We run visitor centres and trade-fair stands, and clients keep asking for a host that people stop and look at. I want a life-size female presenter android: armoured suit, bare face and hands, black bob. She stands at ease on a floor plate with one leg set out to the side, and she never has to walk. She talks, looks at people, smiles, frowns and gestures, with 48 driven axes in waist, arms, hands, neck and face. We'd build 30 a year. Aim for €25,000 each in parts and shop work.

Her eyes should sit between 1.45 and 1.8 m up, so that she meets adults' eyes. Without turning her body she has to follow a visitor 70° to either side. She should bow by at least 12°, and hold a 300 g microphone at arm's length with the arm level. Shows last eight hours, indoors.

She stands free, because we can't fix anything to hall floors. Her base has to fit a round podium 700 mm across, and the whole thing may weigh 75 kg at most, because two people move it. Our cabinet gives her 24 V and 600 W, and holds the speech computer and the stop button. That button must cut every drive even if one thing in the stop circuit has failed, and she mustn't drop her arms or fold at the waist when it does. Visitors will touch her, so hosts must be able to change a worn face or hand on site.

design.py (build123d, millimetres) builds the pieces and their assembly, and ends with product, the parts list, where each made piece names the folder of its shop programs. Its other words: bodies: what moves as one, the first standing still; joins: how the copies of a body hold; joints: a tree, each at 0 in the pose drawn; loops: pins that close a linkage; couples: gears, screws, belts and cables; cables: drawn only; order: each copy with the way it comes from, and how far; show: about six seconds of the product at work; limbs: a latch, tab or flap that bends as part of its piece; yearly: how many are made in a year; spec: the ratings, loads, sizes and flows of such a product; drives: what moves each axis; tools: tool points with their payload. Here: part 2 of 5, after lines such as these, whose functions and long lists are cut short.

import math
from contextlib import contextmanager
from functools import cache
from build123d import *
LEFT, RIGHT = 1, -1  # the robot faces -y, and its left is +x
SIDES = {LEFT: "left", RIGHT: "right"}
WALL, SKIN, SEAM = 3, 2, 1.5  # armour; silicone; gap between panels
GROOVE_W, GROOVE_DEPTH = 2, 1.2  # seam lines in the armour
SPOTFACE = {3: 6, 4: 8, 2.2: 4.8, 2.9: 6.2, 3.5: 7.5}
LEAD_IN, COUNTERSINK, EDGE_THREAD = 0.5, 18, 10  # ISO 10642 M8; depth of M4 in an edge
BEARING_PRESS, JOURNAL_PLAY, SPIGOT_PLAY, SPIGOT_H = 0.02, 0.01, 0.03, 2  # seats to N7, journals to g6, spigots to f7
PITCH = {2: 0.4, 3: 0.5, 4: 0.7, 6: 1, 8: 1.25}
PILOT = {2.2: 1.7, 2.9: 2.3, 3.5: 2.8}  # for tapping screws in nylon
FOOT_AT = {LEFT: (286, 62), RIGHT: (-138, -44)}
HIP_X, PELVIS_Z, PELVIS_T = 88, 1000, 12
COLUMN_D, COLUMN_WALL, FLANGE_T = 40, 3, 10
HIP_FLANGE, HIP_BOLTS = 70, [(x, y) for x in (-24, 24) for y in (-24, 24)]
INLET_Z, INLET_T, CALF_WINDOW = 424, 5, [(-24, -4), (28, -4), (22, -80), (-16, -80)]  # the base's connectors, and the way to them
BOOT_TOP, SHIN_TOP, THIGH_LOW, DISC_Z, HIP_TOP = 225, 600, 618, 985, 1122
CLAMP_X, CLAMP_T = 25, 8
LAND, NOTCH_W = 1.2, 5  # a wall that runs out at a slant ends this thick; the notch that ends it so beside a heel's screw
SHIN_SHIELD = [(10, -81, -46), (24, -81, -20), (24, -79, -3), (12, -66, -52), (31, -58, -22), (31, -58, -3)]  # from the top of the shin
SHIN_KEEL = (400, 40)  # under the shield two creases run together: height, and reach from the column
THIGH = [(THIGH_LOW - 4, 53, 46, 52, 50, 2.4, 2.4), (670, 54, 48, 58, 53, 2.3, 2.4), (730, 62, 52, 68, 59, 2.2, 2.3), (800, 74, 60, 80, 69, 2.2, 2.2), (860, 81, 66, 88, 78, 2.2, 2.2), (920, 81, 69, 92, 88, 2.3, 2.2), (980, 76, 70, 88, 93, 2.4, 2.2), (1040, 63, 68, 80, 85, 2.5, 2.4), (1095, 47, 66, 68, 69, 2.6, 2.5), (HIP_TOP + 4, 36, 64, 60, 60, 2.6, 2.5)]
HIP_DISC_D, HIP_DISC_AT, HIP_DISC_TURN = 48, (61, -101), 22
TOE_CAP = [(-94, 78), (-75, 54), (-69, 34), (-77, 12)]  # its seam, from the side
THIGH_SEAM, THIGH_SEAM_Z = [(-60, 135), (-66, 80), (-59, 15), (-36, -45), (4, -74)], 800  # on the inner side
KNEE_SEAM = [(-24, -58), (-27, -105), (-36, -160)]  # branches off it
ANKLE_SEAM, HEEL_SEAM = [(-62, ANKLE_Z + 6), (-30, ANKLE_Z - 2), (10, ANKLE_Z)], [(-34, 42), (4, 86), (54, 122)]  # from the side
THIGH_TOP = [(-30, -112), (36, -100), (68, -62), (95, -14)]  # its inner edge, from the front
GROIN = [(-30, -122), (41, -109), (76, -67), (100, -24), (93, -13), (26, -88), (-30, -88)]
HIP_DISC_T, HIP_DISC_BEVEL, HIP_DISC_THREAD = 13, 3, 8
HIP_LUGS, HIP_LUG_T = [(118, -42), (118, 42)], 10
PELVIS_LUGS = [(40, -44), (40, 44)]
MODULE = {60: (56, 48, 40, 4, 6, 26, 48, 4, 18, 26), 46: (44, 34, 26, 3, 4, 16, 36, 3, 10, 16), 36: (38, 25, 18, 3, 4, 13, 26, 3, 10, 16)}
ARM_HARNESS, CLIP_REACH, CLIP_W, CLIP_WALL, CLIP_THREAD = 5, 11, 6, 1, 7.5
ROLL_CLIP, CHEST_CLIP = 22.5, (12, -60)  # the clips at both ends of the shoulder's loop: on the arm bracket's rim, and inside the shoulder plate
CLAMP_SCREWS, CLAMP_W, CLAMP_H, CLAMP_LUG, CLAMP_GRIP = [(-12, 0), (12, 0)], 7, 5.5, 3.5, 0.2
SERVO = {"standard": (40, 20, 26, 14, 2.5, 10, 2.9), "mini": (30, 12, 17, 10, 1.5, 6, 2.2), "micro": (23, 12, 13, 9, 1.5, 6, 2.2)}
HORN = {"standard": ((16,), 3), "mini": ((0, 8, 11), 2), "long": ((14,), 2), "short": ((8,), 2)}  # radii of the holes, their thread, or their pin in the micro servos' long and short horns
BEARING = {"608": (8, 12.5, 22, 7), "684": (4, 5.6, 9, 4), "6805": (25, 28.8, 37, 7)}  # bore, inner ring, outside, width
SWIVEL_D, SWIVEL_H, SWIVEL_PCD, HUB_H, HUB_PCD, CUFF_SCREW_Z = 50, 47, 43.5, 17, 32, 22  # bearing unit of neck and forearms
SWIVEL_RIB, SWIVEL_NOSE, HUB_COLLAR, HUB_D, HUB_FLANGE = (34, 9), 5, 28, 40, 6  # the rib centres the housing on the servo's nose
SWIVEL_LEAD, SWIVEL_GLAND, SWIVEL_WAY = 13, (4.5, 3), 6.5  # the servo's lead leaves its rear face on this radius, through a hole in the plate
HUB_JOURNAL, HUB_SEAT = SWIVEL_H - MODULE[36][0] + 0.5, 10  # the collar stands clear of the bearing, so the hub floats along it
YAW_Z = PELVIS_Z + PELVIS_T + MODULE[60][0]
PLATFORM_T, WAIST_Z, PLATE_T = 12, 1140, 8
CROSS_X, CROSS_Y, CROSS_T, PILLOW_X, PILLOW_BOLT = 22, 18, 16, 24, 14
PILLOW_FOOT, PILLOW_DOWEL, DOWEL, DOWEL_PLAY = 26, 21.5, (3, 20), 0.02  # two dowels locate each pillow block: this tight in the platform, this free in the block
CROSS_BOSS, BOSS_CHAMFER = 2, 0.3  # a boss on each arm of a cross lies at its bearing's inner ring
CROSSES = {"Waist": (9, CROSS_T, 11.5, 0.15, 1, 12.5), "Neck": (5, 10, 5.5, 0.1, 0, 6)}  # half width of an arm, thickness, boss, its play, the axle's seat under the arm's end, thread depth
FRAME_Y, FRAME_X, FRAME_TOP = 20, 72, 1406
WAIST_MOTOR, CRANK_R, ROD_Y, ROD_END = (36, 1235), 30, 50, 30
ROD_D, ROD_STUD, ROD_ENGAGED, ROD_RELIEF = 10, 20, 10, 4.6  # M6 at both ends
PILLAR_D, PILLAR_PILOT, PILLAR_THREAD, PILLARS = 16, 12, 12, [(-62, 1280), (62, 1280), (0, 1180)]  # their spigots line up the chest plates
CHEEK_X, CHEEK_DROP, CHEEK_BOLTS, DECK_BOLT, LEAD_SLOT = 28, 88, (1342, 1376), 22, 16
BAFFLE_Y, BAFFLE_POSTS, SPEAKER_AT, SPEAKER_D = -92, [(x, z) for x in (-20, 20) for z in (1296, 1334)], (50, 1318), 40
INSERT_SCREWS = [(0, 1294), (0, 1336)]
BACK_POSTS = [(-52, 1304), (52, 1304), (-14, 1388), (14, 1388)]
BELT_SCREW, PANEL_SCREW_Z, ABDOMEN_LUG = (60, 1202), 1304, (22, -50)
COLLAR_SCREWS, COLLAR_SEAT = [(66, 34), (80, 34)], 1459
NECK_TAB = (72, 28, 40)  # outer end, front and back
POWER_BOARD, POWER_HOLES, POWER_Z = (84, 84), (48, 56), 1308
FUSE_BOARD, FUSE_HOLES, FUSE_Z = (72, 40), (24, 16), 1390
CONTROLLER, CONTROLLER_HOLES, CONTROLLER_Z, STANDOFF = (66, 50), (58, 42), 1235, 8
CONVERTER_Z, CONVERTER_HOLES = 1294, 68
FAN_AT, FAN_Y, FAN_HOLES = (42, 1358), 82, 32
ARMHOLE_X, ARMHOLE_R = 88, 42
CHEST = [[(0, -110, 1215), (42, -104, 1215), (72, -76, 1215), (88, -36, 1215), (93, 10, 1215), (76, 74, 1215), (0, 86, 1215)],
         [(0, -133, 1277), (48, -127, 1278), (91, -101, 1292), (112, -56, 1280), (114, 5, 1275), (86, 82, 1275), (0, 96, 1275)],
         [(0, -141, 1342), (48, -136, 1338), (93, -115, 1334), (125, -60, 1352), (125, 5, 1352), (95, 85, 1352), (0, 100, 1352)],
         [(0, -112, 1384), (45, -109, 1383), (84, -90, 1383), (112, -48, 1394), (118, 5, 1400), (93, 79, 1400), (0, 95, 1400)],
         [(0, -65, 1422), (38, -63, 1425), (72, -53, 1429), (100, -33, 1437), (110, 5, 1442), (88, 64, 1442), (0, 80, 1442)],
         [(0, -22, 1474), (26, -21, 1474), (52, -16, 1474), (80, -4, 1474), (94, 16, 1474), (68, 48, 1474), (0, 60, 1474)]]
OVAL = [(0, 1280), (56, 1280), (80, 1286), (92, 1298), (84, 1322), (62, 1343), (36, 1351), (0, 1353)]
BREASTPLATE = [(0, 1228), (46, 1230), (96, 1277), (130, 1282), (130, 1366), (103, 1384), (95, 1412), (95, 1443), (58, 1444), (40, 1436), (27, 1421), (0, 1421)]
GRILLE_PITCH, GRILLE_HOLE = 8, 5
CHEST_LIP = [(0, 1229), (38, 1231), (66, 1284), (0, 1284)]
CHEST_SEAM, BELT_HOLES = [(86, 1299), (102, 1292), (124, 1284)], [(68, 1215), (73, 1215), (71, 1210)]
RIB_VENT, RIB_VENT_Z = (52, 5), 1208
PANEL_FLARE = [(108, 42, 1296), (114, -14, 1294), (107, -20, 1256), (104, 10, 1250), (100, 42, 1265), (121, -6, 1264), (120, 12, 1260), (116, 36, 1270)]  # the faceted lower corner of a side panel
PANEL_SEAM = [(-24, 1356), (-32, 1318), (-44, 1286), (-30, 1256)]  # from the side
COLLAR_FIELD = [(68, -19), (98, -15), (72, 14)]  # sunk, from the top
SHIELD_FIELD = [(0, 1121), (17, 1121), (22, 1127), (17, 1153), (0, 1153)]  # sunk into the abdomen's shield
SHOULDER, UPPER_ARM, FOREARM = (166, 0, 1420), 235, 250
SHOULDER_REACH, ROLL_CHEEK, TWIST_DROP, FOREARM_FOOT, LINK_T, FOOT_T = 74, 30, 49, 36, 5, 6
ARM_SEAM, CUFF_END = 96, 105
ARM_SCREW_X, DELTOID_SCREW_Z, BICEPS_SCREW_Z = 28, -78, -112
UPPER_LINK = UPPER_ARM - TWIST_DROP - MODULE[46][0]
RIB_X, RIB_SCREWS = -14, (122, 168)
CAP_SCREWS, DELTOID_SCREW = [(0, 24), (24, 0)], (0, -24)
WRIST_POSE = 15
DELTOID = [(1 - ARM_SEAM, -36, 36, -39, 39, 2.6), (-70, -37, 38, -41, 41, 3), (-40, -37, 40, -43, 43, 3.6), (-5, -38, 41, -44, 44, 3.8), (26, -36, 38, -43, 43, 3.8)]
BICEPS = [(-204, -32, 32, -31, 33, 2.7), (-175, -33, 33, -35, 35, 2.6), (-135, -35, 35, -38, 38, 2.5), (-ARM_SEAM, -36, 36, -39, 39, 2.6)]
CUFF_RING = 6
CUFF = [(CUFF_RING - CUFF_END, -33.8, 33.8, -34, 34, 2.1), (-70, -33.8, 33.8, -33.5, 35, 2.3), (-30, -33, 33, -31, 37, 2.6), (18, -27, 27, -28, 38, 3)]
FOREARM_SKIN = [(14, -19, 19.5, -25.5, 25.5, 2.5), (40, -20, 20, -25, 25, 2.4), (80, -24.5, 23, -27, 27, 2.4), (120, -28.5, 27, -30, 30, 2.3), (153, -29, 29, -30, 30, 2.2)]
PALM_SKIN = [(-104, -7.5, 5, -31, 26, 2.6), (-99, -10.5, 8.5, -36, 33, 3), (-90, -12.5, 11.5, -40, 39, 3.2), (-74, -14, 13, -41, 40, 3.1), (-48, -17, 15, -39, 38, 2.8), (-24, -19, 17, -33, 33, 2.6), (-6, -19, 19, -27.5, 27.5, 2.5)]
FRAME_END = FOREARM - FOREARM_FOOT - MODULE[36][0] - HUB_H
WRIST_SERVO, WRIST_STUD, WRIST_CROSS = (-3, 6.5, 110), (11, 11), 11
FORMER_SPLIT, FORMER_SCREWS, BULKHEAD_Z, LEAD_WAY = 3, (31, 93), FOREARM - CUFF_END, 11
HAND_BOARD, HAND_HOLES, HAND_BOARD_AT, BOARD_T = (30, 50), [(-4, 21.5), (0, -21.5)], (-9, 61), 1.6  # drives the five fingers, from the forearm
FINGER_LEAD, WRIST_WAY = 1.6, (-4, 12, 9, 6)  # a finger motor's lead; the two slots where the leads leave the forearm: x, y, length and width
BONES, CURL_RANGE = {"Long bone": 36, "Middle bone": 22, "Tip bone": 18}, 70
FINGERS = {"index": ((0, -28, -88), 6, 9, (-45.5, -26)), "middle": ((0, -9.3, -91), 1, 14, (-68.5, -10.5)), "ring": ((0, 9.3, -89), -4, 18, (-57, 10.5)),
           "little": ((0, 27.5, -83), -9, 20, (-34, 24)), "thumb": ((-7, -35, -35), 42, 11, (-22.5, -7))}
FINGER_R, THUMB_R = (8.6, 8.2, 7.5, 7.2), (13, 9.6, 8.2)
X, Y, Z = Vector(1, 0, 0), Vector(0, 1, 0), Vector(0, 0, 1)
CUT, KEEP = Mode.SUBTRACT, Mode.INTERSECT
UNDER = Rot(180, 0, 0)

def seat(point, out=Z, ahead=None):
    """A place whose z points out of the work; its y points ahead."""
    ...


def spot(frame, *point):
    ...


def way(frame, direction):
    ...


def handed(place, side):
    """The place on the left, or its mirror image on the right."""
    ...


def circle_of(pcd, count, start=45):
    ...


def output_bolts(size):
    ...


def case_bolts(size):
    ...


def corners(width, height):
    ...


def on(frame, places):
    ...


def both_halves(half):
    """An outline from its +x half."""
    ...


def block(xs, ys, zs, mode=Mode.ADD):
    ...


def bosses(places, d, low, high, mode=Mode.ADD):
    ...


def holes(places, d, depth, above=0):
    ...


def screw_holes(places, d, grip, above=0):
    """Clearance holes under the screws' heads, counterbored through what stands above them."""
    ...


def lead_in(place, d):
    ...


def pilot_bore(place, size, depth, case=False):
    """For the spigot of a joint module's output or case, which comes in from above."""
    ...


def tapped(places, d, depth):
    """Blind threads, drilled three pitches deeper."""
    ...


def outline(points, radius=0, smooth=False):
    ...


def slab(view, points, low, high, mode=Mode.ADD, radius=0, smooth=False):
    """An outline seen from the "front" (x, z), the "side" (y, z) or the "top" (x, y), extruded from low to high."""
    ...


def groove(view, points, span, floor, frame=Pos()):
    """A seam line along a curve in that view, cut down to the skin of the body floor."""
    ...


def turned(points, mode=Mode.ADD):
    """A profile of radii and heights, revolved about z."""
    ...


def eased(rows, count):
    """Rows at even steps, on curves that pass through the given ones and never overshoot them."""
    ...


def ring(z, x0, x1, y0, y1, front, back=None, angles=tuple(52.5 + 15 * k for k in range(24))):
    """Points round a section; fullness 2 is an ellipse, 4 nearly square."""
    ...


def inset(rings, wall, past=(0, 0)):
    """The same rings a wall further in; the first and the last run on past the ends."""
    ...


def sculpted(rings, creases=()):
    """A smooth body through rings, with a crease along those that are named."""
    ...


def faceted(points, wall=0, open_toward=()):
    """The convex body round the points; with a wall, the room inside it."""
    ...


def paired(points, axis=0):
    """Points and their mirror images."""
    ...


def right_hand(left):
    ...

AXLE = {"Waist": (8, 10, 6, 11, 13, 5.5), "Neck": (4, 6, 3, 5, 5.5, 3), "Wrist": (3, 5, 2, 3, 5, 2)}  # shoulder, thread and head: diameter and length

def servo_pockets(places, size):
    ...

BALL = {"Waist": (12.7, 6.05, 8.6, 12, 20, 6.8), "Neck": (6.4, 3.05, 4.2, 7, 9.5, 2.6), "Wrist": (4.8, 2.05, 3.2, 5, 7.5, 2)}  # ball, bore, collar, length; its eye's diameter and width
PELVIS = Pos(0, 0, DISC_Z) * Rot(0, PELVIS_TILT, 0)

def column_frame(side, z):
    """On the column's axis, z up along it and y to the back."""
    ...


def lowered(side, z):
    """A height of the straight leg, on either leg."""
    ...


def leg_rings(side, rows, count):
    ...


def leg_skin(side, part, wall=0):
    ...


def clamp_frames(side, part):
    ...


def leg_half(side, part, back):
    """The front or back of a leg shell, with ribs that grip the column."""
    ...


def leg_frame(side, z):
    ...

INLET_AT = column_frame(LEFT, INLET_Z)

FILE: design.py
def make_boot(side, back):
    x, y = FOOT_AT[side]
    with BuildPart() as boot:
        add(leg_half(side, "boot", back))
        groove("side", HEEL_SEAM, (-70, 70), leg_skin(side, "boot", GROOVE_DEPTH), Pos(x, y))
        if back:  # each counterbore leaves the heel at a slant, and its outer lip is notched back to a land
            for frame, hand in ((frame, hand) for frame in clamp_frames(side, "boot") for hand in SIDES):
                lip = Axis(spot(frame, hand * (CLAMP_X + SPOTFACE[2.9] / 2 + LAND), 0, 0), way(frame, Y))
                end = max((p - lip.position).dot(lip.direction) for p, _ in leg_skin(side, "boot").find_intersection_points(lip))
                with Locations(frame):
                    block((hand * CLAMP_X, hand * (CLAMP_X + SPOTFACE[2.9])), (end, end + 10), (-NOTCH_W / 2, NOTCH_W / 2), CUT)
        else:  # the arch between heel and ball
            slab("side", [(y - 24, 0), (y - 25, 46), (y - 36, 48), (y - 62, 22), (y - 84, 0)], x - 60, x + 60, CUT, 4)
            for seam in (TOE_CAP, ANKLE_SEAM):
                groove("side", seam, (-90, 90), leg_skin(side, "boot", GROOVE_DEPTH), Pos(x, y))
    return boot.part


def make_shin(side, back):
    top = leg_frame(side, SHIN_TOP)
    with BuildPart() as shin:
        add(leg_half(side, "shin", back))
        add(top * slab("side", [(-90, 2), (-50, -2), (-10, -10), (10, -6), (70, -30), (70, 30), (-90, 30)], -90, 90, Mode.PRIVATE), mode=CUT)
        if back and side == LEFT:
            add(INLET_AT * slab("front", CALF_WINDOW, COLUMN_D / 2 + 5, 90, Mode.PRIVATE, 10), mode=CUT)
        if not back:  # the flat shield at the top of the shin
            add(faceted([*(spot(top, *p) for p in paired(SHIN_SHIELD)), spot(leg_frame(side, SHIN_KEEL[0]), 0, -SHIN_KEEL[1], 0)]))
    return shin.part


def make_knee(side, back):
    with BuildPart() as knee:
        add(leg_half(side, "knee", back))
        if not back:  # the kneecap's rib
            add(column_frame(side, lowered(side, 630)) * slab("side", [(-41.5, -22), (-48, -14), (-50, 10), (-47, 30), (-41.5, 34)], -13, 13, Mode.PRIVATE))
    return knee.part


def hip_cut(side, points):
    return PELVIS * slab("front", [(side * x, z) for x, z in points], -150, 150, Mode.PRIVATE)


def make_thigh(side, back):
    with BuildPart() as thigh:
        add(leg_half(side, "thigh", back))
        add(hip_cut(side, [*THIGH_TOP, (135, -52), (220, -84), (220, 200), (-30, 200)]), mode=CUT)
        add(leg_frame(side, THIGH_LOW) * slab("side", [(-80, 58), (-48, 50), (-8, 6), (20, 0), (70, 20), (70, -30), (-80, -30)], -90, 90, Mode.PRIVATE), mode=CUT)
        if not back:
            for seam in (THIGH_SEAM, KNEE_SEAM):
                groove("side", seam, (side * 20, -side * 130), leg_skin(side, "thigh", GROOVE_DEPTH), leg_frame(side, THIGH_SEAM_Z))
    return thigh.part


def make_groin_panel(side):
    """Lies in the thigh's front, and rises to the pelvis."""
    with BuildPart() as panel:
        add(leg_skin(side, "thigh", WALL + 0.1))
        add(leg_skin(side, "thigh", WALL + SKIN), mode=CUT)
        add(hip_cut(side, GROIN), mode=KEEP)
        block((-200, 200), (-150, -10), (800, 1000), KEEP)
    return panel.part


def hip_facet(side, depth):
    """The flat on the upper outside of the hip, as a plane that looks inward."""
    low, high = (max(points, key=lambda p: side * p.X) for points in leg_rings(side, THIGH, 12)[8::3])
    inward = Y.cross(low - high + X * side * 5).normalized() * side
    return Plane(low + inward * depth, z_dir=inward)


def make_hip_shell(side):
    top = PELVIS_Z + PELVIS_T
    with BuildPart(mode=Mode.PRIVATE) as room:
        add(leg_skin(side, "thigh", WALL))
        split(bisect_by=hip_facet(side, WALL))
        for x, y in HIP_LUGS:
            block((side * (x - 8), side * 220), (y - 6, y + 6), (top, top + HIP_LUG_T), CUT)
    with BuildPart() as hip:
        add(leg_skin(side, "thigh"))
        split(bisect_by=hip_facet(side, 0))
        add(room.part, mode=CUT)
        add(hip_cut(side, [(99, -10), (137, -46), (220, -77), (220, 130), (116, 130), (104, 122), (101, 40)]), mode=KEEP)
        if side == LEFT:  # the facet runs out into the inner edge, and ends in a land
            split(bisect_by=Plane.XY.offset(hip.vertices().sort_by(Axis.Z)[-1].Z - 2 * LAND), keep=Keep.BOTTOM)
        holes([Pos(side * x, y, top + HIP_LUG_T) for x, y in HIP_LUGS], PILOT[2.9], HIP_LUG_T)
    return hip.part


def make_pelvis_plate():
    top = Pos(0, 0, PELVIS_T)
    with BuildPart() as plate:
        slab("top", both_halves([(127, -50), (127, 50)]), 0, PELVIS_T, radius=10)
        for side in SIDES:
            holes([top * Pos(side * HIP_X, 0)], 28, PELVIS_T)
            screw_holes(on(top * Pos(side * HIP_X, 0), HIP_BOLTS), 8, PELVIS_T)
            holes([top * Pos(side * x, y) for x, y in PELVIS_LUGS], 4, PELVIS_T)
            screw_holes([top * Pos(side * x, y) for x, y in HIP_LUGS], 2.9, PELVIS_T)
        pilot_bore(top, 60, PELVIS_T, True)
        screw_holes(on(UNDER, case_bolts(60)), 4, PELVIS_T)
    return plate.part


PELVIS_FRONT = paired([(50, -98, 108), (90, -64, 108), (92, -3, 108), (34, -106, 48), (92, -68, 48), (34, -106, -8), (90, -68, -8), (92, -3, -8), (15, -76, -76), (24, -52, -80), (24, -3, -84)])
PELVIS_BACK = paired([(44, 90, 90), (90, 66, 90), (92, 3, 90), (46, 106, 20), (92, 84, 20), (40, 102, -22), (88, 78, -10), (92, 3, -8), (16, 74, -78), (24, 50, -82), (24, 3, -84)])
TRIM_SCREWS, TRIM_PLAY = [(-22, 20), (22, 20)], 0.5  # the trim seats on the flat front, and its wings stand this clear on each side


def pelvis_half(points, sign, top):
    with BuildPart(mode=Mode.PRIVATE) as room:
        add(PELVIS * faceted(points, WALL, (Z, -Y * sign)))
        for side in SIDES:
            x, y = PELVIS_LUGS[sign > 0]
            block((side * (x - 7), side * (x + 7)), (y - sign * 7, sign * 130), (PELVIS_Z + PELVIS_T, PELVIS_Z + PELVIS_T + 5), CUT)
    with BuildPart(mode=Mode.PRIVATE) as half:
        add(PELVIS * faceted(points))
        add(room.part, mode=CUT)
        block((-150, 150), (-150, 150), (top, top + 80), CUT)
        for side in SIDES:  # open toward the hips
            block((side * 50, side * 150), (-53, 53), (850, 1150), CUT)
        screw_holes([Pos(side * PELVIS_LUGS[0][0], PELVIS_LUGS[sign > 0][1], PELVIS_Z + PELVIS_T + 5) for side in SIDES], 4, 5)
    return half.part


def disc_seat(side):
    return PELVIS * handed(Pos(*HIP_DISC_AT, 0) * Rot(0, 0, HIP_DISC_TURN) * seat((0, 0, 0), -Y, Z), side)


def trim_screws():
    return [PELVIS * seat((x, -106 + WALL, z), Y) for x, z in TRIM_SCREWS]


def make_pelvis_front():
    with BuildPart() as pelvis:
        add(pelvis_half(PELVIS_FRONT, -1, YAW_Z + PLATFORM_T + 2))
        discs = [disc_seat(side) for side in SIDES]
        bosses(discs, 22, -20, 0)
        screw_holes([d * seat((0, 0, -20), -Z) for d in discs], 4, 20)
        screw_holes(trim_screws(), 2.9, WALL)
    return pelvis.part


def make_pelvis_back():
    with BuildPart() as pelvis:
        add(pelvis_half(PELVIS_BACK, 1, YAW_Z - 14))
    return pelvis.part


def make_pelvis_trim():
    with BuildPart() as trim:
        add(PELVIS * faceted(paired([(54, -106, 96), (97, -68, 96), (36, -114, 46), (98, -73, 46), (35, -114, -6), (96, -73, -8), (15, -84, -80), (26, -58, -82), (92, -60, 96), (92, -60, -8)])))
        add(PELVIS * slab("front", both_halves([(0, -76), (13, -76), (31, -14), (36, 18), (52, 28), (72, 28), (97, 40), (97, 88), (68, 90), (34, 46), (0, 46)]), -130, -63.5, Mode.PRIVATE), mode=KEEP)
        add(PELVIS * faceted([(x + math.copysign(TRIM_PLAY, x), y, z) for x, y, z in PELVIS_FRONT]), mode=CUT)
        add(PELVIS * Solid.make_box(90, 10, 3, Plane((-45, -121, -9))), mode=CUT)  # the line over the crotch plate
        for side in SIDES:  # a slot in each end
            add(hip_cut(side, [(86, 58), (100, 57), (100, 62), (86, 61)]), mode=CUT)
        holes(trim_screws(), PILOT[2.9], 10)
    return trim.part


def make_hip_disc():
    r = HIP_DISC_D / 2
    with BuildPart() as disc:
        turned([(0, 0), (r - LEAD_IN, 0), (r, LEAD_IN), (r, HIP_DISC_T - HIP_DISC_BEVEL), (r - HIP_DISC_BEVEL, HIP_DISC_T), (0, HIP_DISC_T)])
        tapped([UNDER], 4, HIP_DISC_THREAD)
    return disc.part


# ---------------------------------------------------------------- waist and chest
PLATFORM_TOP = YAW_Z + PLATFORM_T
ROD_X = WAIST_MOTOR[0] + CRANK_R
PILLOW_BOLTS = [(side * (PILLOW_X + PLATE_T / 2), y) for side in SIDES for y in (-PILLOW_BOLT, PILLOW_BOLT)]
PILLOW_DOWELS = [(x, math.copysign(PILLOW_DOWEL, y)) for x, y in PILLOW_BOLTS]


def bearing_seat(place, name, thickness):
    """Bored from the face that the bearing lies flush with, with a shoulder for the outer ring."""
    bore, inner, outer, width = BEARING[name]
    holes([place], outer - BEARING_PRESS, width)
    holes([place], round(outer * 0.8), thickness)
    lead_in(place, outer - BEARING_PRESS)


def make_yaw_platform():
    top, rear = Pos(0, 0, PLATFORM_T), ROD_Y - 6
    with BuildPart() as platform:
        slab("top", both_halves([(32, -58), (42, -20), (ROD_X + 9, 26), (ROD_X + 9, rear)]), 0, PLATFORM_T, radius=6)
        pilot_bore(UNDER, 60, PLATFORM_T)
        screw_holes(on(Pos(0, 0, PLATE_T - 1), output_bolts(60)), 4, 7, 5)
        screw_holes(on(Pos(0, 0, 5) * UNDER, PILLOW_BOLTS), 4, 7, 5)
        holes(on(top, PILLOW_DOWELS), DOWEL[0] - DOWEL_PLAY, PLATFORM_T)
        holes([top * Pos(side * ABDOMEN_LUG[0], ABDOMEN_LUG[1]) for side in SIDES], 4, PLATFORM_T)
        tapped([seat((side * ROD_X, rear, PLATFORM_T / 2), Y) for side in SIDES], 6, 15)
    return platform.part


def make_pillow_block():
    drop = WAIST_Z - PLATFORM_TOP
    with BuildPart() as pillow:
        with BuildSketch():
            Circle(17)
            Polygon(*both_halves([(PILLOW_FOOT, -drop), (PILLOW_FOOT, 16 - drop), (17, 0)]), align=None)
        extrude(amount=PLATE_T)
        bearing_seat(UNDER, "608", PLATE_T)
        tapped([seat((x, -drop, PLATE_T / 2), -Y) for x in (-PILLOW_BOLT, PILLOW_BOLT)], 4, 11)
        holes([seat((x, -drop, PLATE_T / 2), -Y) for x in (-PILLOW_DOWEL, PILLOW_DOWEL)], DOWEL[0] + DOWEL_PLAY, DOWEL[1] - PLATFORM_T + 3)
    return pillow.part


def cross_seats(x, y):
    return [seat((x, 0, 0), X), seat((-x, 0, 0), -X), seat((0, y, 0), Y), seat((0, -y, 0), -Y)]


def cross_outline(x, y, arm, more=0):
    """With more, the flanks run on that far past the ends of the arms."""
    slope = (y - arm) / (x - arm)
    return both_halves([(arm - more / slope, -y - more), (x + more, more * slope - arm), (x + more, arm - more * slope), (arm - more / slope, y + more)])


def cross(x, y, thickness, arm, thread, depth, sunk=0):
    with BuildPart() as piece:
        slab("top", cross_outline(x, y, arm), -thickness / 2, thickness / 2)
        tapped(cross_seats(x - sunk, y - sunk), thread, depth)
        if x == y:  # in the small ones the tap drills meet
            holes(cross_seats(x, y), thread - PITCH[thread], x)
    return piece.part


def bossed_cross(joint, x, y):
    """Each boss is counterbored for the shoulder of its axle."""
    arm, thickness, boss, play, sunk, depth = CROSSES[joint]
    r, top = boss / 2, CROSS_BOSS - play
    with BuildPart(mode=Mode.PRIVATE) as stub:
        turned([(0, 0), (r, 0), (r, top - BOSS_CHAMFER), (r - BOSS_CHAMFER, top), (0, top)])
    with BuildPart() as piece:
        add(cross(x, y, thickness, arm, AXLE[joint][2], depth, sunk))
        add([place * stub.part for place in cross_seats(x, y)])
        holes(cross_seats(x, y), AXLE[joint][0], sunk, CROSS_BOSS)
    return piece.part


def make_waist_cross():
    return bossed_cross("Waist", CROSS_X, CROSS_Y)


def make_waist_crank():
    with BuildPart() as crank:
        with BuildSketch():
            Circle(26)
            with Locations((CRANK_R, 0)):
                Circle(8)
            Polygon((15.6, -20.8), (CRANK_R + 4.8, -6.4), (CRANK_R + 4.8, 6.4), (15.6, 20.8), align=None)
        extrude(amount=PLATE_T)
        pilot_bore(UNDER, 60, PLATE_T)
        screw_holes(on(Pos(0, 0, PLATE_T - 4.5), output_bolts(60)), 4, 4, 5)
        holes([Pos(CRANK_R, 0, PLATE_T)], 6, PLATE_T)
    return crank.part


WAIST_ROD = WAIST_MOTOR[1] - YAW_Z - PLATFORM_T / 2 - 2 * (ROD_END + ROD_STUD - ROD_ENGAGED)


def make_waist_rod():
    r = ROD_RELIEF / 2
    half = [(0, -ROD_STUD), (r, -ROD_STUD), (3, 3 - r - ROD_STUD), (3, -2), (r, -2), (r, 0), (ROD_D / 2 - LEAD_IN, 0), (ROD_D / 2, LEAD_IN)]
    with BuildPart() as rod:
        turned([*half, *((r, WAIST_ROD - z) for r, z in half[::-1])])
    return rod.part


PILLAR_END, PILLAR_SPIGOT = FRAME_Y + SPIGOT_H, PILLAR_PILOT - SPIGOT_PLAY


def make_frame_pillar():
    r, spigot = PILLAR_D / 2, PILLAR_SPIGOT / 2
    half = [(0, PILLAR_END), (spigot - LEAD_IN, PILLAR_END), (spigot, PILLAR_END - LEAD_IN), (spigot, FRAME_Y), (r - LEAD_IN, FRAME_Y), (r, FRAME_Y - LEAD_IN)]
    with BuildPart() as pillar:
        turned([*half, *((r, -z) for r, z in half[::-1])])
        tapped([seat((0, 0, s * PILLAR_END), Z * s) for s in (1, -1)], 4, PILLAR_THREAD)
    return pillar.part


def frame_face(sign, x, z):
    """On the outer face of the front (-1) or back (1) plate."""
    return seat((x, sign * (FRAME_Y + PLATE_T), z), Y * sign, Z)


def inner_face(sign, x, z):
    return seat((x, sign * FRAME_Y, z), -Y * sign, Z)


def board_holes(size, z):
    return [(x, z + dz) for x, dz in corners(*size)]


def make_chest_plate(sign):
    middle, face = sign * (FRAME_Y + PLATE_T / 2), lambda points: [frame_face(sign, x, z) for x, z in points]
    motors = face(paired([WAIST_MOTOR]))
    with BuildPart() as plate:
        slab("front", both_halves([(15, WAIST_Z - 17), (19, WAIST_Z + 22), (FRAME_X, 1190), (FRAME_X, 1316), (CHEEK_X, 1316), (CHEEK_X, FRAME_TOP)]), *sorted((sign * FRAME_Y, sign * (FRAME_Y + PLATE_T))))
        fillet([e for e in plate.edges().filter_by(Axis.Y) if e.center().Z < FRAME_TOP - 1], 7)
        bearing_seat(inner_face(sign, 0, WAIST_Z), "608", PLATE_T)
        screw_holes(face(PILLARS), 4, PLATE_T)
        for x, z in PILLARS:
            holes([inner_face(sign, x, z)], PILLAR_PILOT, SPIGOT_H + LEAD_IN)
            lead_in(inner_face(sign, x, z), PILLAR_PILOT)
        holes(face([(0, 1364)]), 24, PLATE_T)
        holes(face(paired([(CONVERTER_HOLES / 2, CONVERTER_Z)])), 3, PLATE_T)
        if sign < 0:
            screw_holes([m * b for m in motors for b in case_bolts(60)], 4, PLATE_T)
            for x, z in paired([WAIST_MOTOR]):
                pilot_bore(inner_face(sign, x, z), 60, PLATE_T, True)
            holes(face(BAFFLE_POSTS + paired([BELT_SCREW])), 4, PLATE_T)
            holes(face(board_holes(CONTROLLER_HOLES, CONTROLLER_Z) + board_holes(FUSE_HOLES, FUSE_Z)), 3, PLATE_T)
        else:
            holes(motors, 61, PLATE_T)
            holes(face(BACK_POSTS), 4, PLATE_T)
            holes(on(CHEST_CLAMP, CLAMP_SCREWS), 3, PLATE_T)
            holes(face(board_holes(POWER_HOLES, POWER_Z)), 3, PLATE_T)
        for side in SIDES:
            tapped([seat((side * CHEEK_X, middle, z), X * side) for z in CHEEK_BOLTS], 4, EDGE_THREAD)
            tapped([seat((side * FRAME_X, middle, PANEL_SCREW_Z), X * side), Pos(side * DECK_BOLT, middle, FRAME_TOP)], 4, EDGE_THREAD)
    return plate.part


CHEEK_SCREWS = [(y, z - SHOULDER[2]) for y in (-FRAME_Y - PLATE_T / 2, FRAME_Y + PLATE_T / 2) for z in CHEEK_BOLTS]
DECK_SCREWS = corners(2 * DECK_BOLT, 2 * FRAME_Y + PLATE_T)


def chest_clip(side):
    return seat((side * CHEST_CLIP[0], CHEST_CLIP[1], 0), -Z, Y * side)


def make_shoulder_plate():
    half = FRAME_Y + PLATE_T + 2
    with BuildPart() as plate:
        with BuildSketch():
            Circle(half)
            with Locations((0, -CHEEK_DROP / 2)):
                Rectangle(2 * half, CHEEK_DROP)
            with Locations((0, -CHEEK_DROP / 2)):  # the arm's leads lie in this slot, behind the module
                SlotCenterToCenter(CHEEK_DROP, LEAD_SLOT, rotation=90, mode=CUT)
        extrude(amount=PLATE_T)
        fillet(plate.edges().filter_by(Axis.Z).group_by(Axis.Y)[0], 4)
        pilot_bore(Pos(0, 0, PLATE_T), 60, PLATE_T, True)
        screw_holes(on(Pos(0, 0, 4.5) * UNDER, case_bolts(60)), 4, 4, 5)
        screw_holes(on(Pos(0, 0, PLATE_T), CHEEK_SCREWS), 4, PLATE_T)
        holes([chest_clip(side) for side in SIDES], 3, PLATE_T)  # one for either arm
    return plate.part


def swivel_bolts():
    return circle_of(SWIVEL_PCD, 4)


def make_neck_deck():
    with BuildPart() as deck:
        with BuildSketch():
            RectangleRounded(2 * CHEEK_X - 1, 2 * (FRAME_Y + PLATE_T) + 2, 4)
        extrude(amount=PLATE_T)
        pilot_bore(Pos(0, 0, PLATE_T), 36, PLATE_T, True)
        screw_holes(on(Pos(0, 0, PLATE_T), DECK_SCREWS), 4, PLATE_T)
        screw_holes(on(Pos(0, 0, 3.5) * UNDER, case_bolts(36) + swivel_bolts()), 3, 5, 4)
        holes([Pos(SWIVEL_LEAD, 0, PLATE_T)], SWIVEL_WAY, PLATE_T)
    return deck.part


def make_swivel_housing():
    r, bore, rib = SWIVEL_D / 2, (BEARING["6805"][2] - BEARING_PRESS) / 2, SWIVEL_RIB[0] / 2
    step = SWIVEL_H - BEARING["6805"][3]
    low = step - SWIVEL_RIB[1]
    with BuildPart() as housing:
        turned([(bore + LEAD_IN, 0), (r - LEAD_IN, 0), (r, LEAD_IN), (r, SWIVEL_H - LEAD_IN), (r - LEAD_IN, SWIVEL_H), (bore + LEAD_IN, SWIVEL_H), (bore, SWIVEL_H - LEAD_IN), (bore, step),
                (rib, step), (rib, low + LEAD_IN), (rib + LEAD_IN, low), (bore, low), (bore, LEAD_IN)])
        tapped(on(UNDER, swivel_bolts()), 3, 9)
        holes([seat((side * r, 0, CUFF_SCREW_Z), X * side) for side in SIDES], 3, 8)
    return housing.part


def make_swivel_hub():
    with BuildPart() as hub:
        for d, low, high in ((BEARING["6805"][0] - JOURNAL_PLAY, 0, HUB_JOURNAL), (HUB_COLLAR, HUB_JOURNAL, HUB_H), (HUB_D, HUB_H - HUB_FLANGE, HUB_H)):
            bosses([Pos()], d, low, high)
        rims = hub.edges().filter_by(GeomType.CIRCLE)
        chamfer(rims.group_by(SortBy.RADIUS)[-1] + rims.group_by(Axis.Z)[0], LEAD_IN)
        holes([UNDER], MODULE[36][8], HUB_H)
        pilot_bore(UNDER, 36, SPIGOT_H + LEAD_IN)
        lead_in(Pos(0, 0, HUB_H), MODULE[36][8])
        screw_holes(on(Pos(0, 0, HUB_SEAT), output_bolts(36)), 3, HUB_SEAT, HUB_H)
        holes(on(Pos(0, 0, HUB_H), circle_of(HUB_PCD, 4, 0)), 3, HUB_FLANGE)
    return hub.part


def chest_rings():
    rings = [[Vector(p) for p in half] + [Vector(-x, y, z) for x, y, z in half[-2:0:-1]] for half in CHEST]
    rings = [r[5:] + r[:5] for r in rings]
    swell = lambda a, b: [(p + q) / 2 + Vector((p.X + q.X) / 100, (p.Y + q.Y) / 100, 0) for p, q in zip(a, b)]
    return [rings[0], swell(*rings[:2]), rings[1], swell(*rings[1:3]), *rings[2:]]


@cache
def chest_skin(wall=0):
    return sculpted(inset(chest_rings(), wall, (1, 1)) if wall else chest_rings(), (2, 4))


def armholes():
    bosses([seat((side * ARMHOLE_X, *SHOULDER[1:]), X * side) for side in SIDES], 2 * ARMHOLE_R, 0, 60, CUT)


def speaker_seats():
    return [seat((x, BAFFLE_Y, z), -Y, Z) for x, z in paired([SPEAKER_AT])]


SPEAKER_EARS = [(0, SPEAKER_D / 2 + 3.5), (0, -SPEAKER_D / 2 - 3.5)]
INSERT_SEAT = BAFFLE_Y - 24


def make_breastplate():
    posts = [frame_face(-1, x, z) for x, z in BAFFLE_POSTS]
    with BuildPart(mode=Mode.PRIVATE) as room:
        add(chest_skin(WALL))
        block((-130, 130), (BAFFLE_Y, BAFFLE_Y + 3), (1270, 1362), CUT)
    with BuildPart(mode=Mode.PRIVATE) as lip:  # raised under the oval
        add(Pos(0, -2, 0) * chest_skin())
        slab("front", both_halves(CHEST_LIP), -160, -70, KEEP)
    with BuildPart() as plate:
        add([chest_skin(), lip.part])
        add(room.part, mode=CUT)
        slab("front", both_halves(BREASTPLATE), -160, -20, KEEP)
        slab("side", [(-70, 1260), (-46, 1320), (-38, 1372), (-28, 1450), (0, 1450), (0, 1260)], -140, 140, CUT)
        armholes()
        slab("front", both_halves(OVAL), -160, BAFFLE_Y - 0.5, CUT, 8)
        for side in SIDES:
            groove("front", [(side * x, z) for x, z in CHEST_SEAM], (-160, -20), chest_skin(GROOVE_DEPTH))
        bosses(posts, 11, 0, -BAFFLE_Y - FRAME_Y - PLATE_T - 1)
        screw_holes([p * Pos(0, 0, 6) for p in posts], 4, 6, 70)
        holes(speaker_seats(), SPEAKER_D - 3, 4)
        ears = [s * Pos(*e) for s in speaker_seats() for e in SPEAKER_EARS]
        bosses(ears, 6, -8, -1)
        holes(ears, PILOT[2.2], 8)
        stalks = [seat((x, INSERT_SEAT, z), -Y) for x, z in INSERT_SCREWS]
        bosses(stalks, 8, INSERT_SEAT - BAFFLE_Y - 1, 0)
        holes(stalks, PILOT[2.9], 10)
    return plate.part


def make_chest_insert():
    grid = [(GRILLE_PITCH * (i + j % 2 / 2), SPEAKER_AT[1] + GRILLE_PITCH * j * math.sin(math.radians(60))) for i in range(-10, 11) for j in range(-4, 4)]
    edge = outline(both_halves([(x * 0.88, 1316 + (z - 1316) * 0.85) for x, z in OVAL])).face()
    grid = [p for p in grid if edge.is_inside(p) and all(math.dist(p, screw) > GRILLE_PITCH for screw in INSERT_SCREWS)]
    stalks = [seat((x, INSERT_SEAT - 3, z), -Y) for x, z in INSERT_SCREWS]
    with BuildPart() as insert:
        with BuildSketch(Plane.XY.offset(1270)):
            with BuildLine():
                ThreePointArc((-92, -95), (0, -129), (92, -95))
                Line((92, -95), (92, -92.5))
                ThreePointArc((92, -92.5), (0, -127), (-92, -92.5))
                Line((-92, -92.5), (-92, -95))
            make_face()
        extrude(amount=90)
        slab("front", both_halves([(x * 0.96, 1316 + (z - 1316) * 0.97) for x, z in OVAL]), -160, -90, KEEP, 8)
        bosses(stalks, 9, -3, 8.5)
        screw_holes(stalks, 2.9, 3, 20)
        holes([seat((x, -90, z), -Y) for x, z in grid], GRILLE_HOLE, 0, 50)
    return insert.part

def make_rib_plate():
    """The dark plate between breastplate and belt, held under the belt's screws."""
    hull = paired([(38, -101, 1240), (72, -74, 1262), (92, -40, 1262), (94, -8, 1262), (34, -100, 1180), (66, -78, 1180), (80, -36, 1180), (81, -8, 1180)])
    posts = [s * Pos(0, 0, -4) for s in belt_screws()]
    with BuildPart() as plate:
        add(faceted(hull))
        add(faceted(hull, WALL, (-Z, Y, Vector(0, -4, 5).normalized())), mode=CUT)
        slab("side", [(-120, 1236), (-70, 1256), (0, 1256), (0, 1280), (-120, 1280)], -110, 110, CUT)
        slab("front", both_halves([(0, 1170), (100, 1170), (100, 1192), (76, 1190), (40, 1179)]), -110, 0, CUT)  # clears the abdomen plate when the chest leans
        with BuildSketch(Plane.XZ.offset(90)):
            with Locations((0, RIB_VENT_Z)):
                SlotOverall(*RIB_VENT)
        extrude(amount=20, mode=CUT)
        bosses(posts, 11, FRAME_Y + PLATE_T - 86, 0)
        holes(posts, 12, 0, 20)
        screw_holes(posts, 4, 60)
    return plate.part


def panel_screws():
    return [seat((FRAME_X + 6, y, PANEL_SCREW_Z), X) for y in (-FRAME_Y - PLATE_T / 2, FRAME_Y + PLATE_T / 2)]


@cache
def make_side_panel_left():
    with BuildPart(mode=Mode.PRIVATE) as room:
        add(chest_skin(WALL))
        bosses(panel_screws(), 11, -6, 70, CUT)
    with BuildPart() as panel:
        add(chest_skin())
        groove("side", PANEL_SEAM, (60, 150), chest_skin(GROOVE_DEPTH))
        add(faceted(PANEL_FLARE))
        add(room.part, mode=CUT)
        slab("side", [(-64, 1268), (-41, 1320), (-34, 1368), (-14, 1362), (20, 1362), (46, 1376), (46, 1262), (10, 1246), (-24, 1250)], 60, 150, KEEP, 3)
        screw_holes(panel_screws(), 4, 6, 70)
    return panel.part


def make_side_panel_right():
    return right_hand(make_side_panel_left())


def fan_seats():
    return [seat((x, FAN_Y, z), -Y, Z) for x, z in paired([FAN_AT])]


def fan_screws():
    return [f * Pos(x, y) for f in fan_seats() for x, y in corners(FAN_HOLES, FAN_HOLES)[::3]]


def make_back_shell():
    posts = [frame_face(1, x, z) * Pos(0, 0, 6) for x, z in BACK_POSTS]
    with BuildPart(mode=Mode.PRIVATE) as room:
        add(chest_skin(WALL))
        bosses(posts, 11, -6, 90, CUT)
        bosses(fan_screws(), 7, -30, 0, CUT)
    with BuildPart() as shell:
        add(chest_skin())
        add(room.part, mode=CUT)
        block((-140, 140), (46 + SEAM, 120), (1222, 1470), KEEP)
        bosses(posts, 10.8, -6, 16)
        bosses([Pos(0, 4, 1440)], 116, 0, 50, CUT)
        for side in SIDES:
            block((side * 56, side * 110), (40, 70), (COLLAR_SEAT, 1480), CUT)
            block((side * 60, side * 86), (28, 52), (COLLAR_SEAT - 10, COLLAR_SEAT))
            block((side * 59, side * (NECK_TAB[0] + 0.3)), (27, NECK_TAB[2] + 0.3), (COLLAR_SEAT - SKIN, COLLAR_SEAT), CUT)  # bed for the neck skin's tab
            holes([Pos(side * x, y, COLLAR_SEAT) for x, y in COLLAR_SCREWS], PILOT[2.9], 10)
        screw_holes(posts, 4, 6, 90)
        holes(fan_screws(), PILOT[2.9], 7.5)
        with Locations(*(f * Pos(0, 6 * k, -15) for f in fan_seats() for k in range(-2, 3))):
            Box(22, 3, 28, mode=CUT)
    return shell.part


@cache
def make_collar_left():
    hull = [(57, -40, 1452), (106, -32, 1456), (62, -12, 1476), (108, -8, 1474), (55, 26, 1486), (104, 22, 1478), (58, 62, 1466), (100, 52, 1462), (57, -40, 1440), (106, -32, 1440), (58, 62, 1440), (100, 52, 1440), (109, 0, 1440), (54, 20, 1440)]
    screws = [Pos(x, y, COLLAR_SEAT + 4) for x, y in COLLAR_SCREWS]
    with BuildPart(mode=Mode.PRIVATE) as room:
        add(faceted(hull, WALL, (-Z,)))
        bosses(screws, 9, -4, 40, CUT)
    with BuildPart() as collar:
        add(faceted(hull))
        add(room.part, mode=CUT)
        slab("side", [(-60, 1447), (-30, 1451), (-14, 1463), (18, 1463), (26, COLLAR_SEAT), (80, COLLAR_SEAT), (80, 1430), (-60, 1430)], 40, 120, CUT)
        add(slab("top", COLLAR_FIELD, 1464, 1500, Mode.PRIVATE, 2) - faceted(hull, GROOVE_DEPTH), mode=CUT)
        screw_holes(screws, 2.9, 4, 40)
        add(Pos(82, -24, 1465) * Rot(36, 0, 12) * Solid.make_box(30, 4, 20, Plane((-15, -2, -10))), mode=CUT)  # vent
    return collar.part


def make_collar_right():
    return right_hand(make_collar_left())


BELT = paired([(40, -110, 1160), (72, -84, 1160), (88, -34, 1160), (86, 36, 1160), (43, -112, 1226), (77, -86, 1226), (94, -34, 1226), (92, 36, 1226)])


def belt_screws():
    return [seat((x, -90, z), -Y) for x, z in paired([BELT_SCREW])]


def make_belt():
    with BuildPart(mode=Mode.PRIVATE) as room:
        add(faceted(BELT, WALL, (Z, -Z, Y)))
        block((-120, 120), (-34, 60), (1150, 1240), KEEP)  # the wings are thinner than the front, and pass over the rib plate
        add(faceted(BELT, WALL + 2, (Z, -Z, Y)))
        bosses(belt_screws(), 11, -4, 30, CUT)
    with BuildPart() as belt:
        add(faceted(BELT))
        add(room.part, mode=CUT)
        slab("front", both_halves([(0, 1168), (42, 1168), (70, 1184), (120, 1184), (120, 1222), (64, 1220), (38, 1190), (0, 1190)]), -130, 60, KEEP)
        slab("side", [(-6, 1180), (20, 1200), (50, 1206), (50, 1170)], -130, 130, CUT)
        screw_holes(belt_screws(), 4, 4, 30)
        with Locations((0, -20, 1211)):
            Box(240, 16, 4, mode=CUT)  # slots
        holes([seat((x, -120, z), -Y) for x, z in paired(BELT_HOLES)], 3, 48)
    return belt.part


def make_abdomen_plate():
    low = PLATFORM_TOP + 5
    with BuildPart(mode=Mode.PRIVATE) as field:
        slab("front", both_halves(SHIELD_FIELD), -110, -90)
        slab("side", [(-110, 1110), (-101, 1110), (-101, 1138), (-95, 1162), (-110, 1162)], -40, 40, KEEP)
    hull = paired([(44, -88, low), (78, -58, low), (88, -14, low), (38, -100, low + 18), (80, -62, low + 22), (36, -100, 1140), (30, -92, 1168), (74, -62, 1168), (86, -14, 1168), (82, -64, 1140)])
    x, y = ABDOMEN_LUG
    with BuildPart() as plate:
        slab("front", both_halves([(0, 1114), (22, 1114), (30, 1124), (24, 1160), (0, 1160)]), -103, -90)  # raised shield
        slab("side", [(-106, 1138), (-102, 1138), (-96, 1162), (-106, 1162)], -40, 40, CUT)
        add(faceted(hull))
        add([faceted(hull, WALL, (Z, -Z, Y)), field.part], mode=CUT)
        block((-x - 8, x + 8), (-87.5, y + 7), (low, low + 3))
        bosses([Pos(side * x, y, low) for side in SIDES], 12, -5, 0)
        screw_holes([Pos(side * x, y, low + 3) for side in SIDES], 4, 8)
        slab("side", [(-90, 1169), (-70, 1160), (0, 1160), (0, 1169)], -100, 100, CUT)  # room for the chest to lean
    return plate.part


# ---------------------------------------------------------------- arms; built as the left one, hanging
def foot_face(reach, height, depth=0):
    """On the foot of an angle link, depth in from its outer face, looking along the cheek."""
    return seat((0, depth - reach, height), Y, Z)


def angle_link(cheek_r, cheek_t, reach, neck, foot_r, foot_t, height):
    """A cheek round one joint, and a foot square to it for the next."""
    with BuildPart(mode=Mode.PRIVATE) as link:
        with BuildSketch() as cheek:
            Circle(cheek_r)
            with Locations((0, -reach / 2)):
                Rectangle(neck, reach)
            fillet([v for v in cheek.vertices() if -reach + 1 < v.Y < -1], 8)
        extrude(amount=cheek_t)
        rise = height - cheek_t
        lean = math.acos(foot_r / math.hypot(neck / 2, rise)) + math.atan2(neck / 2, rise)
        x, z = foot_r * math.sin(lean), height - foot_r * math.cos(lean)
        with BuildSketch(Plane.XZ.offset(reach - foot_t)):
            with BuildLine():
                Polyline((-x, z), (-neck / 2, cheek_t), (neck / 2, cheek_t), (x, z))
                ThreePointArc((x, z), (0, height + foot_r), (-x, z))
            make_face()
        extrude(amount=foot_t)
    return link.part


YOKE = MODULE[60][0] / 2 + PLATE_T  # from the arm's axis to the outer face of a shoulder cheek
ELBOW = MODULE[46][0] / 2 + LINK_T
RIB_TOP = ELBOW + RIB_X + 6


def cheek_bolts(bolts, sunk):
    return on(Pos(0, 0, sunk) * UNDER, bolts)


def make_shoulder_bracket():
    foot = lambda depth: foot_face(SHOULDER_REACH, YOKE, depth)
    with BuildPart() as bracket:
        add(angle_link(26, PLATE_T, SHOULDER_REACH, 24, 26, PLATE_T, YOKE))
        for place in (Pos(0, 0, PLATE_T), foot(0) * UNDER):
            pilot_bore(place, 60, PLATE_T)
        screw_holes(cheek_bolts(output_bolts(60), 4.5) + on(foot(3.5), output_bolts(60)), 4, 3.5, 4.5)
    return bracket.part


def roll_clip(side):
    """On the cheek's rim, toward the chest and a little above the roll module's plug."""
    out = way(Rot(0, 0, -side * ROLL_CLIP), -X * side)
    return seat(out * ROLL_CHEEK + Z * PLATE_T / 2, out, out.cross(Z))


def make_arm_bracket():
    foot = lambda depth: foot_face(TWIST_DROP, YOKE, depth)
    with BuildPart() as bracket:
        add(angle_link(ROLL_CHEEK, PLATE_T, TWIST_DROP, 40, 23, PLATE_T, YOKE))
        pilot_bore(Pos(0, 0, PLATE_T), 60, PLATE_T, True)
        pilot_bore(foot(0) * UNDER, 46, PLATE_T, True)
        screw_holes(cheek_bolts(case_bolts(60), 4.5), 4, 3.5, 4.5)
        screw_holes(on(foot(4.5), case_bolts(46)), 3, 4.5, 3.5)
        holes(on(UNDER, circle_of(48, 4, 0)), 3, PLATE_T)
        tapped([roll_clip(side) for side in SIDES], 3, CLIP_THREAD)  # one for either arm
    return bracket.part


def make_upper_arm_link():
    foot = foot_face(UPPER_LINK, ELBOW, FOOT_T)
    with BuildPart() as link:
        add(angle_link(23, LINK_T, UPPER_LINK, 24, 19, FOOT_T, ELBOW))
        slab("top", [(-4, 22 - UPPER_LINK), (4, 22 - UPPER_LINK), (4, -58), (-4, -58)], LINK_T, RIB_TOP, radius=3)
        pilot_bore(Pos(0, 0, LINK_T), 46, LINK_T, True)
        pilot_bore(foot_face(UPPER_LINK, ELBOW) * UNDER, 46, FOOT_T)
        screw_holes(cheek_bolts(case_bolts(46), 3), 3, 2, 3)
        screw_holes(on(foot, output_bolts(46)), 3, FOOT_T)
        screw_holes([seat((4, z - UPPER_ARM, ELBOW + RIB_X), X) for z in RIB_SCREWS], 2.9, 8)
    return link.part


def make_forearm_link():
    foot = foot_face(FOREARM_FOOT, ELBOW, FOOT_T)
    with BuildPart() as link:
        add(angle_link(23, LINK_T, FOREARM_FOOT, 40, SWIVEL_D / 2, FOOT_T, ELBOW))
        pilot_bore(Pos(0, 0, LINK_T), 46, SPIGOT_H + LEAD_IN)
        pilot_bore(foot_face(FOREARM_FOOT, ELBOW) * UNDER, 36, FOOT_T, True)
        screw_holes(cheek_bolts(output_bolts(46), 3), 3, 2, 3)
        screw_holes(on(foot, case_bolts(36) + swivel_bolts()), 3, FOOT_T)
        holes([foot * Pos(side * SWIVEL_LEAD, 0) for side in SIDES], SWIVEL_WAY, FOOT_T)  # one for either arm
    return link.part


@cache
def arm_skin(rows, wall=0):
    rings = [ring(*r) for r in eased(rows, 6)]
    return sculpted(inset(rings, wall, (1, 1)) if wall else rings)


CAP_EDGE = [(-20, 22), (10, 12), (17, -12), (32, -56), (60, -58)]  # the seam under the shoulder cap, from the front
CAP_NOTCH, CAP_PLATE, CAP_DIMPLES = [(0, -50), (7, -50), (10, -58), (0, -58)], [(-20, -54), (-12, -67), (0, -70), (12, -67), (20, -54)], [(15, -76)]  # from the side
BICEPS_DIMPLES = [(12, -108)]


def arm_screws(z, sides=(1, -1)):
    return [seat((s * ARM_SCREW_X, -8, z), -Y) for s in sides]


def cheek_screws(points):
    return [seat((x, YOKE + 4, z), Y) for x, z in points]


@cache
def make_deltoid(back):
    sign, screws = (1 if back else -1), arm_screws(DELTOID_SCREW_Z)
    with BuildPart(mode=Mode.PRIVATE) as room:
        add(arm_skin(tuple(DELTOID), WALL))
        bosses(screws, 8.4, -30, 30, CUT)
        bosses(cheek_screws([DELTOID_SCREW]) if back else screws, 8, -4, 10, CUT)
    with BuildPart() as half:
        add(arm_skin(tuple(DELTOID)))
        add(room.part, mode=CUT)
        slab("front", [*CAP_EDGE, (60, -110), (-50, -110), (-50, -66), (-30, -44), (-24, -14)], *sorted((0, sign * 60)), KEEP)
        groove("side", CAP_PLATE, (0, 60), arm_skin(tuple(DELTOID), GROOVE_DEPTH))
        holes([seat((36, sign * y, z), X) for y, z in CAP_DIMPLES], 3, 0.2, 5)
        if back:
            holes(screws, PILOT[2.9], 19)
            screw_holes(cheek_screws([DELTOID_SCREW]), 3, 4, 10)
        else:
            screw_holes(screws, 2.9, 8, 40)
    return half.part


@cache
def make_shoulder_cap_left():
    hull = paired([(-6, 24, 63), (4, 26, 62), (47, 20, 8), (43, 14, -56), (-22, 43, 24), (-6, 44, 35), (26, 44, 19), (36, 40, -8), (14, 45, -16), (-22, 44, 10), (28, 33, -56), (-22, 20, -56)], 1)
    with BuildPart(mode=Mode.PRIVATE) as room:
        add(faceted(hull, WALL))
        bosses(cheek_screws(CAP_SCREWS), 8, -4, 12, CUT)
    with BuildPart() as cap:
        add(faceted(hull))
        add(room.part, mode=CUT)
        slab("front", [*((x + 1, z + 1) for x, z in CAP_EDGE), (70, 80), (-2, 80), (-3, 60), (-12, 36)], -60, 60, KEEP)
        block((-30, 0.5), (-YOKE - 0.6, PLATE_T - YOKE + 1), (30, 70), CUT)  # the bracket swings in here
        slab("side", both_halves(CAP_NOTCH), 30, 60, CUT)
        screw_holes(cheek_screws(CAP_SCREWS), 3, 4, 12)
    return cap.part


def make_shoulder_cap_right():
    return right_hand(make_shoulder_cap_left())


def rib_screws():
    return [seat((RIB_X, 10, -z), Y) for z in RIB_SCREWS]


@cache
def make_upper_arm(back):
    sign, screws = (1 if back else -1), arm_screws(BICEPS_SCREW_Z, (1,))
    with BuildPart(mode=Mode.PRIVATE) as room:
        add(arm_skin(tuple(BICEPS), WALL))
        bosses(screws, 8.4, -30, 30, CUT)
        bosses(rib_screws(), 9, *((-6, 40) if back else (-60, -14)), CUT)
    with BuildPart() as half:
        add(arm_skin(tuple(BICEPS)))
        add(room.part, mode=CUT)
        slab("side", [(0, -90), (0, -202), (sign * 12, -202), *([(30, -194), (60, -194)] if back else [(-26, -178), (-60, -174)]), (sign * 60, -90)], -50, 50, KEEP)
        holes([seat((34, sign * y, z), X) for y, z in BICEPS_DIMPLES], 3, 0.2, 5)
        if back:
            holes(screws, PILOT[2.9], 19)
            screw_holes(rib_screws(), 2.9, 6, 40)
        else:
            screw_holes(screws, 2.9, 8, 40)
            holes(rib_screws(), PILOT[2.9], 25)
    return half.part


def cuff_screws():
    return [seat((side * (SWIVEL_D / 2 + 4), 0, -FOREARM_FOOT - CUFF_SCREW_Z), X * side) for side in SIDES]


def make_cuff():
    with BuildPart(mode=Mode.PRIVATE) as room:
        add(arm_skin(tuple(CUFF), WALL))
        bosses(cuff_screws(), 10, -5, 10, CUT)
    with BuildPart() as cuff:
        add(arm_skin(tuple(CUFF)))
        add(room.part, mode=CUT)
        slab("side", [(-50, -54), (-24, -52), (-16, -44), (20, -44), (26, -20), (27, 16), (50, 16), (50, 40), (-50, 40)], -50, 50, CUT)  # leaves the elbow guard
        for side in SIDES:  # the clasps on either side
            block((side * 31.5, side * 36), (-13, -5), (-76, -64))
            block((side * 32.1, side * 36), (-9.4, -8.6), (-CUFF_END, -76), CUT)
            block((side * 31, side * 34.5), (-13, 13), (-63, -44))  # the flat that carries on the elbow's cheek
        slab("side", [(32.5, -66), (38, -74), (38, CUFF_RING + 1 - CUFF_END), (32.5, CUFF_RING + 1 - CUFF_END)], -8, 8)  # the cover under the forearm
        holes([Pos()], SWIVEL_D + 0.4, 90)
        screw_holes(cuff_screws(), 3, 5, 10)
    return cuff.part


def make_cuff_ring():
    with BuildPart() as ring:
        turned([(31.6, 0), (34.5, 0), (35.5, 1), (35.5, CUFF_RING - 1), (34.5, CUFF_RING), (31.6, CUFF_RING)])
    return ring.part


# ---------------------------------------------------------------- forearms and hands; built as the left one, from the wrist, palm toward -x
PALM = Rot(0, WRIST_POSE, 0)
SNUG = SKIN + 0.4  # from the skin's outside to what it is pulled over


def finger_bones(finger):
    """Each bone's name and its place in the palm's frame, then the finger's tip."""
    knuckle, splay, curl, _ = FINGERS[finger]
    place, bones = Pos(*knuckle) * Rot(-splay, 0, 0), []
    if finger == "thumb":
        place = place * Rot(0, 0, -35)
    for name in list(BONES)[::2] if finger == "thumb" else BONES:
        place = place * Rot(0, curl, 0)
        bones.append((name, place))
        place = place * Pos(0, 0, -BONES[name])
    return bones, place


def forearm_rings():
    return [ring(*r) for r in eased(FOREARM_SKIN, 8)]


def palm_rings():
    """Sections of the palm as it leans from the wrist, square to the forearm."""
    cos, sin = math.cos(math.radians(WRIST_POSE)), math.sin(math.radians(WRIST_POSE))
    return [ring(z * cos, x0 / cos + z * sin, x1 / cos + z * sin, *rest) for z, x0, x1, *rest in eased(PALM_SKIN[:3], 4)[:-1] + eased(PALM_SKIN[2:], 5)]


def finger_skin(finger, wall):
    bones, tip = finger_bones(finger)
    radii = THUMB_R if finger == "thumb" else FINGER_R
    root = knuckle_of(finger)
    stations = [(root * Pos(0, 0, 14), radii[0] - (4 if finger == "thumb" else 0.3))]
    for k, (name, place) in enumerate(bones):
        stations += [(place * Rot(0, -FINGERS[finger][2] / 2, 0), radii[k]), (place * Pos(0, 0, -BONES[name] / 2), (radii[k] + radii[k + 1]) / 2 - 0.15)]
    r = radii[-1] - wall
    rows = [(place, radius - wall) for place, radius in stations] + [(tip * Pos(0, 0, 4 - r * math.sin(math.radians(a))), r * math.cos(math.radians(a))) for a in (0, 30, 55, 78)]
    return sculpted([[spot(place, *p) for p in ring(0, -r, r, -r, r, 2, angles=range(20, 380, 30))] for place, r in rows[::-1]], (3, len(rows) - 4))


def nail(finger):
    r = (THUMB_R if finger == "thumb" else FINGER_R)[-1]
    with BuildPart(mode=Mode.PRIVATE) as plate:
        with BuildSketch(Plane.YZ.offset(r - 1.6)):
            with Locations((0, 5)):
                Ellipse(0.6 * r, 6.5)
        extrude(amount=4)
        bosses([Pos()], 2 * r + 1.2, -5, 15, KEEP)
    return finger_bones(finger)[1] * plate.part


@cache
def hand_form(wall=0):
    """Forearm, palm and fingers as one body; with a wall, the core that the skin is moulded on."""
    rings = palm_rings() + forearm_rings()
    with BuildPart(mode=Mode.PRIVATE) as form:
        add(sculpted(inset(rings, wall, (-wall, 1)) if wall else rings, (3, 7)))
        add([PALM * finger_skin(finger, wall) for finger in FINGERS])
        if not wall:
            add([PALM * nail(finger) for finger in FINGERS])
    return form.part


@cache
def make_hand_skin_left():
    with BuildPart() as skin:
        add(hand_form())
        add(hand_form(SKIN), mode=CUT)
    return skin.part


def make_hand_skin_right():
    return right_hand(make_hand_skin_left())


def wrist_servo(side):
    """The two servos lie side by side; side is +y or -y."""
    x, y, z = WRIST_SERVO
    return seat((x, side * y, z), X, Z)


def wrist_horn(side):
    lean = math.radians(20)
    return seat(spot(wrist_servo(side), 0, 0, SERVO["mini"][3]), X, (0, side * math.cos(lean), -math.sin(lean)))


def wrist_stud(side):
    return seat((WRIST_STUD[0], side * WRIST_STUD[1], 0), Y * side)


def wrist_rod(side):
    """The places of its two balls: on the horn, and on the palm."""
    half = BALL["Wrist"][3] / 2
    return wrist_horn(side) * Pos(0, HORN["mini"][0][-1], half), PALM * wrist_stud(side) * Pos(0, 0, half)


@cache
def former(wall):
    return sculpted(inset(forearm_rings(), wall))


def former_screws():
    return [seat((FORMER_SPLIT + 8, 0, z), X) for z in FORMER_SCREWS]


def frame_screws():
    return on(Pos(0, 0, FRAME_END - 5) * UNDER, circle_of(HUB_PCD, 4))


HAND_BOARD_SEAT = seat((HAND_BOARD_AT[0], 0, HAND_BOARD_AT[1]), X, Z)
WRIST_EAR = (WRIST_CROSS / 2 + 0.3, WRIST_CROSS / 2 + 4.7)


def make_forearm_frame():
    x, _, z = WRIST_SERVO
    with BuildPart(mode=Mode.PRIVATE) as room:
        add(former(SNUG + 2))
        block((-40, 40), (-40, 40), (28, BULKHEAD_Z), KEEP)
        block((x - 5, x), (-40, 40), (z - 14, BULKHEAD_Z), CUT)  # deck for the servos, which braces the shell against the bulkhead
        bosses(former_screws(), 7, -50, 0, CUT)
        bosses(on(HAND_BOARD_SEAT, HAND_HOLES), 5.5, -20, 0, CUT)
    with BuildPart() as frame:
        add(former(SNUG))
        add(room.part, mode=CUT)
        slab("front", [(-40, 24), (FORMER_SPLIT, 24), (FORMER_SPLIT, BULKHEAD_Z), (40, BULKHEAD_Z), (40, FRAME_END - 7), (-40, FRAME_END - 7)], -40, 40, KEEP)
        bosses([Pos()], 44, BULKHEAD_Z, FRAME_END)
        for side in SIDES:
            slab("front", [(-4, -4), (4, -4), (4, 4), (FORMER_SPLIT, 25), (-8, 25), (-4, 6)], *sorted(side * y for y in WRIST_EAR))
        fillet(frame.edges().filter_by(Axis.Y).group_by(Axis.Z)[0], 3.5)
        slab("front", [(-4, 12), (FORMER_SPLIT, 12), (FORMER_SPLIT, 25), (-7, 25)], -WRIST_EAR[0], WRIST_EAR[0])  # web between the ears
        holes([seat((0, 0, 0), Y)], AXLE["Wrist"][0] + 0.2, 12, 12)
        servo_pockets([wrist_servo(side) for side in SIDES], "mini")
        block((x - 6, x + 1), (-1, 1), (z - 6.2, z + 24.2), CUT)
        holes(former_screws(), PILOT[2.2], 17)
        screw_holes(frame_screws(), 3, 5, FRAME_END)
        with BuildSketch(Plane.XY.offset(BULKHEAD_Z)):  # the leads pass behind the deck
            SlotCenterPoint((-7, 0), (0, 0), LEAD_WAY)
        extrude(amount=FRAME_END - BULKHEAD_Z, mode=CUT)
        holes(on(HAND_BOARD_SEAT, HAND_HOLES), PILOT[2.2], 5.5)
        with BuildSketch(Plane.XY.offset(23)):  # for the finger motors' leads and their plugs
            with Locations(*((WRIST_WAY[0], side * (WRIST_WAY[1] + WRIST_WAY[3] / 2)) for side in SIDES)):
                SlotOverall(*WRIST_WAY[2:])
        extrude(amount=6, mode=CUT)
    return frame.part
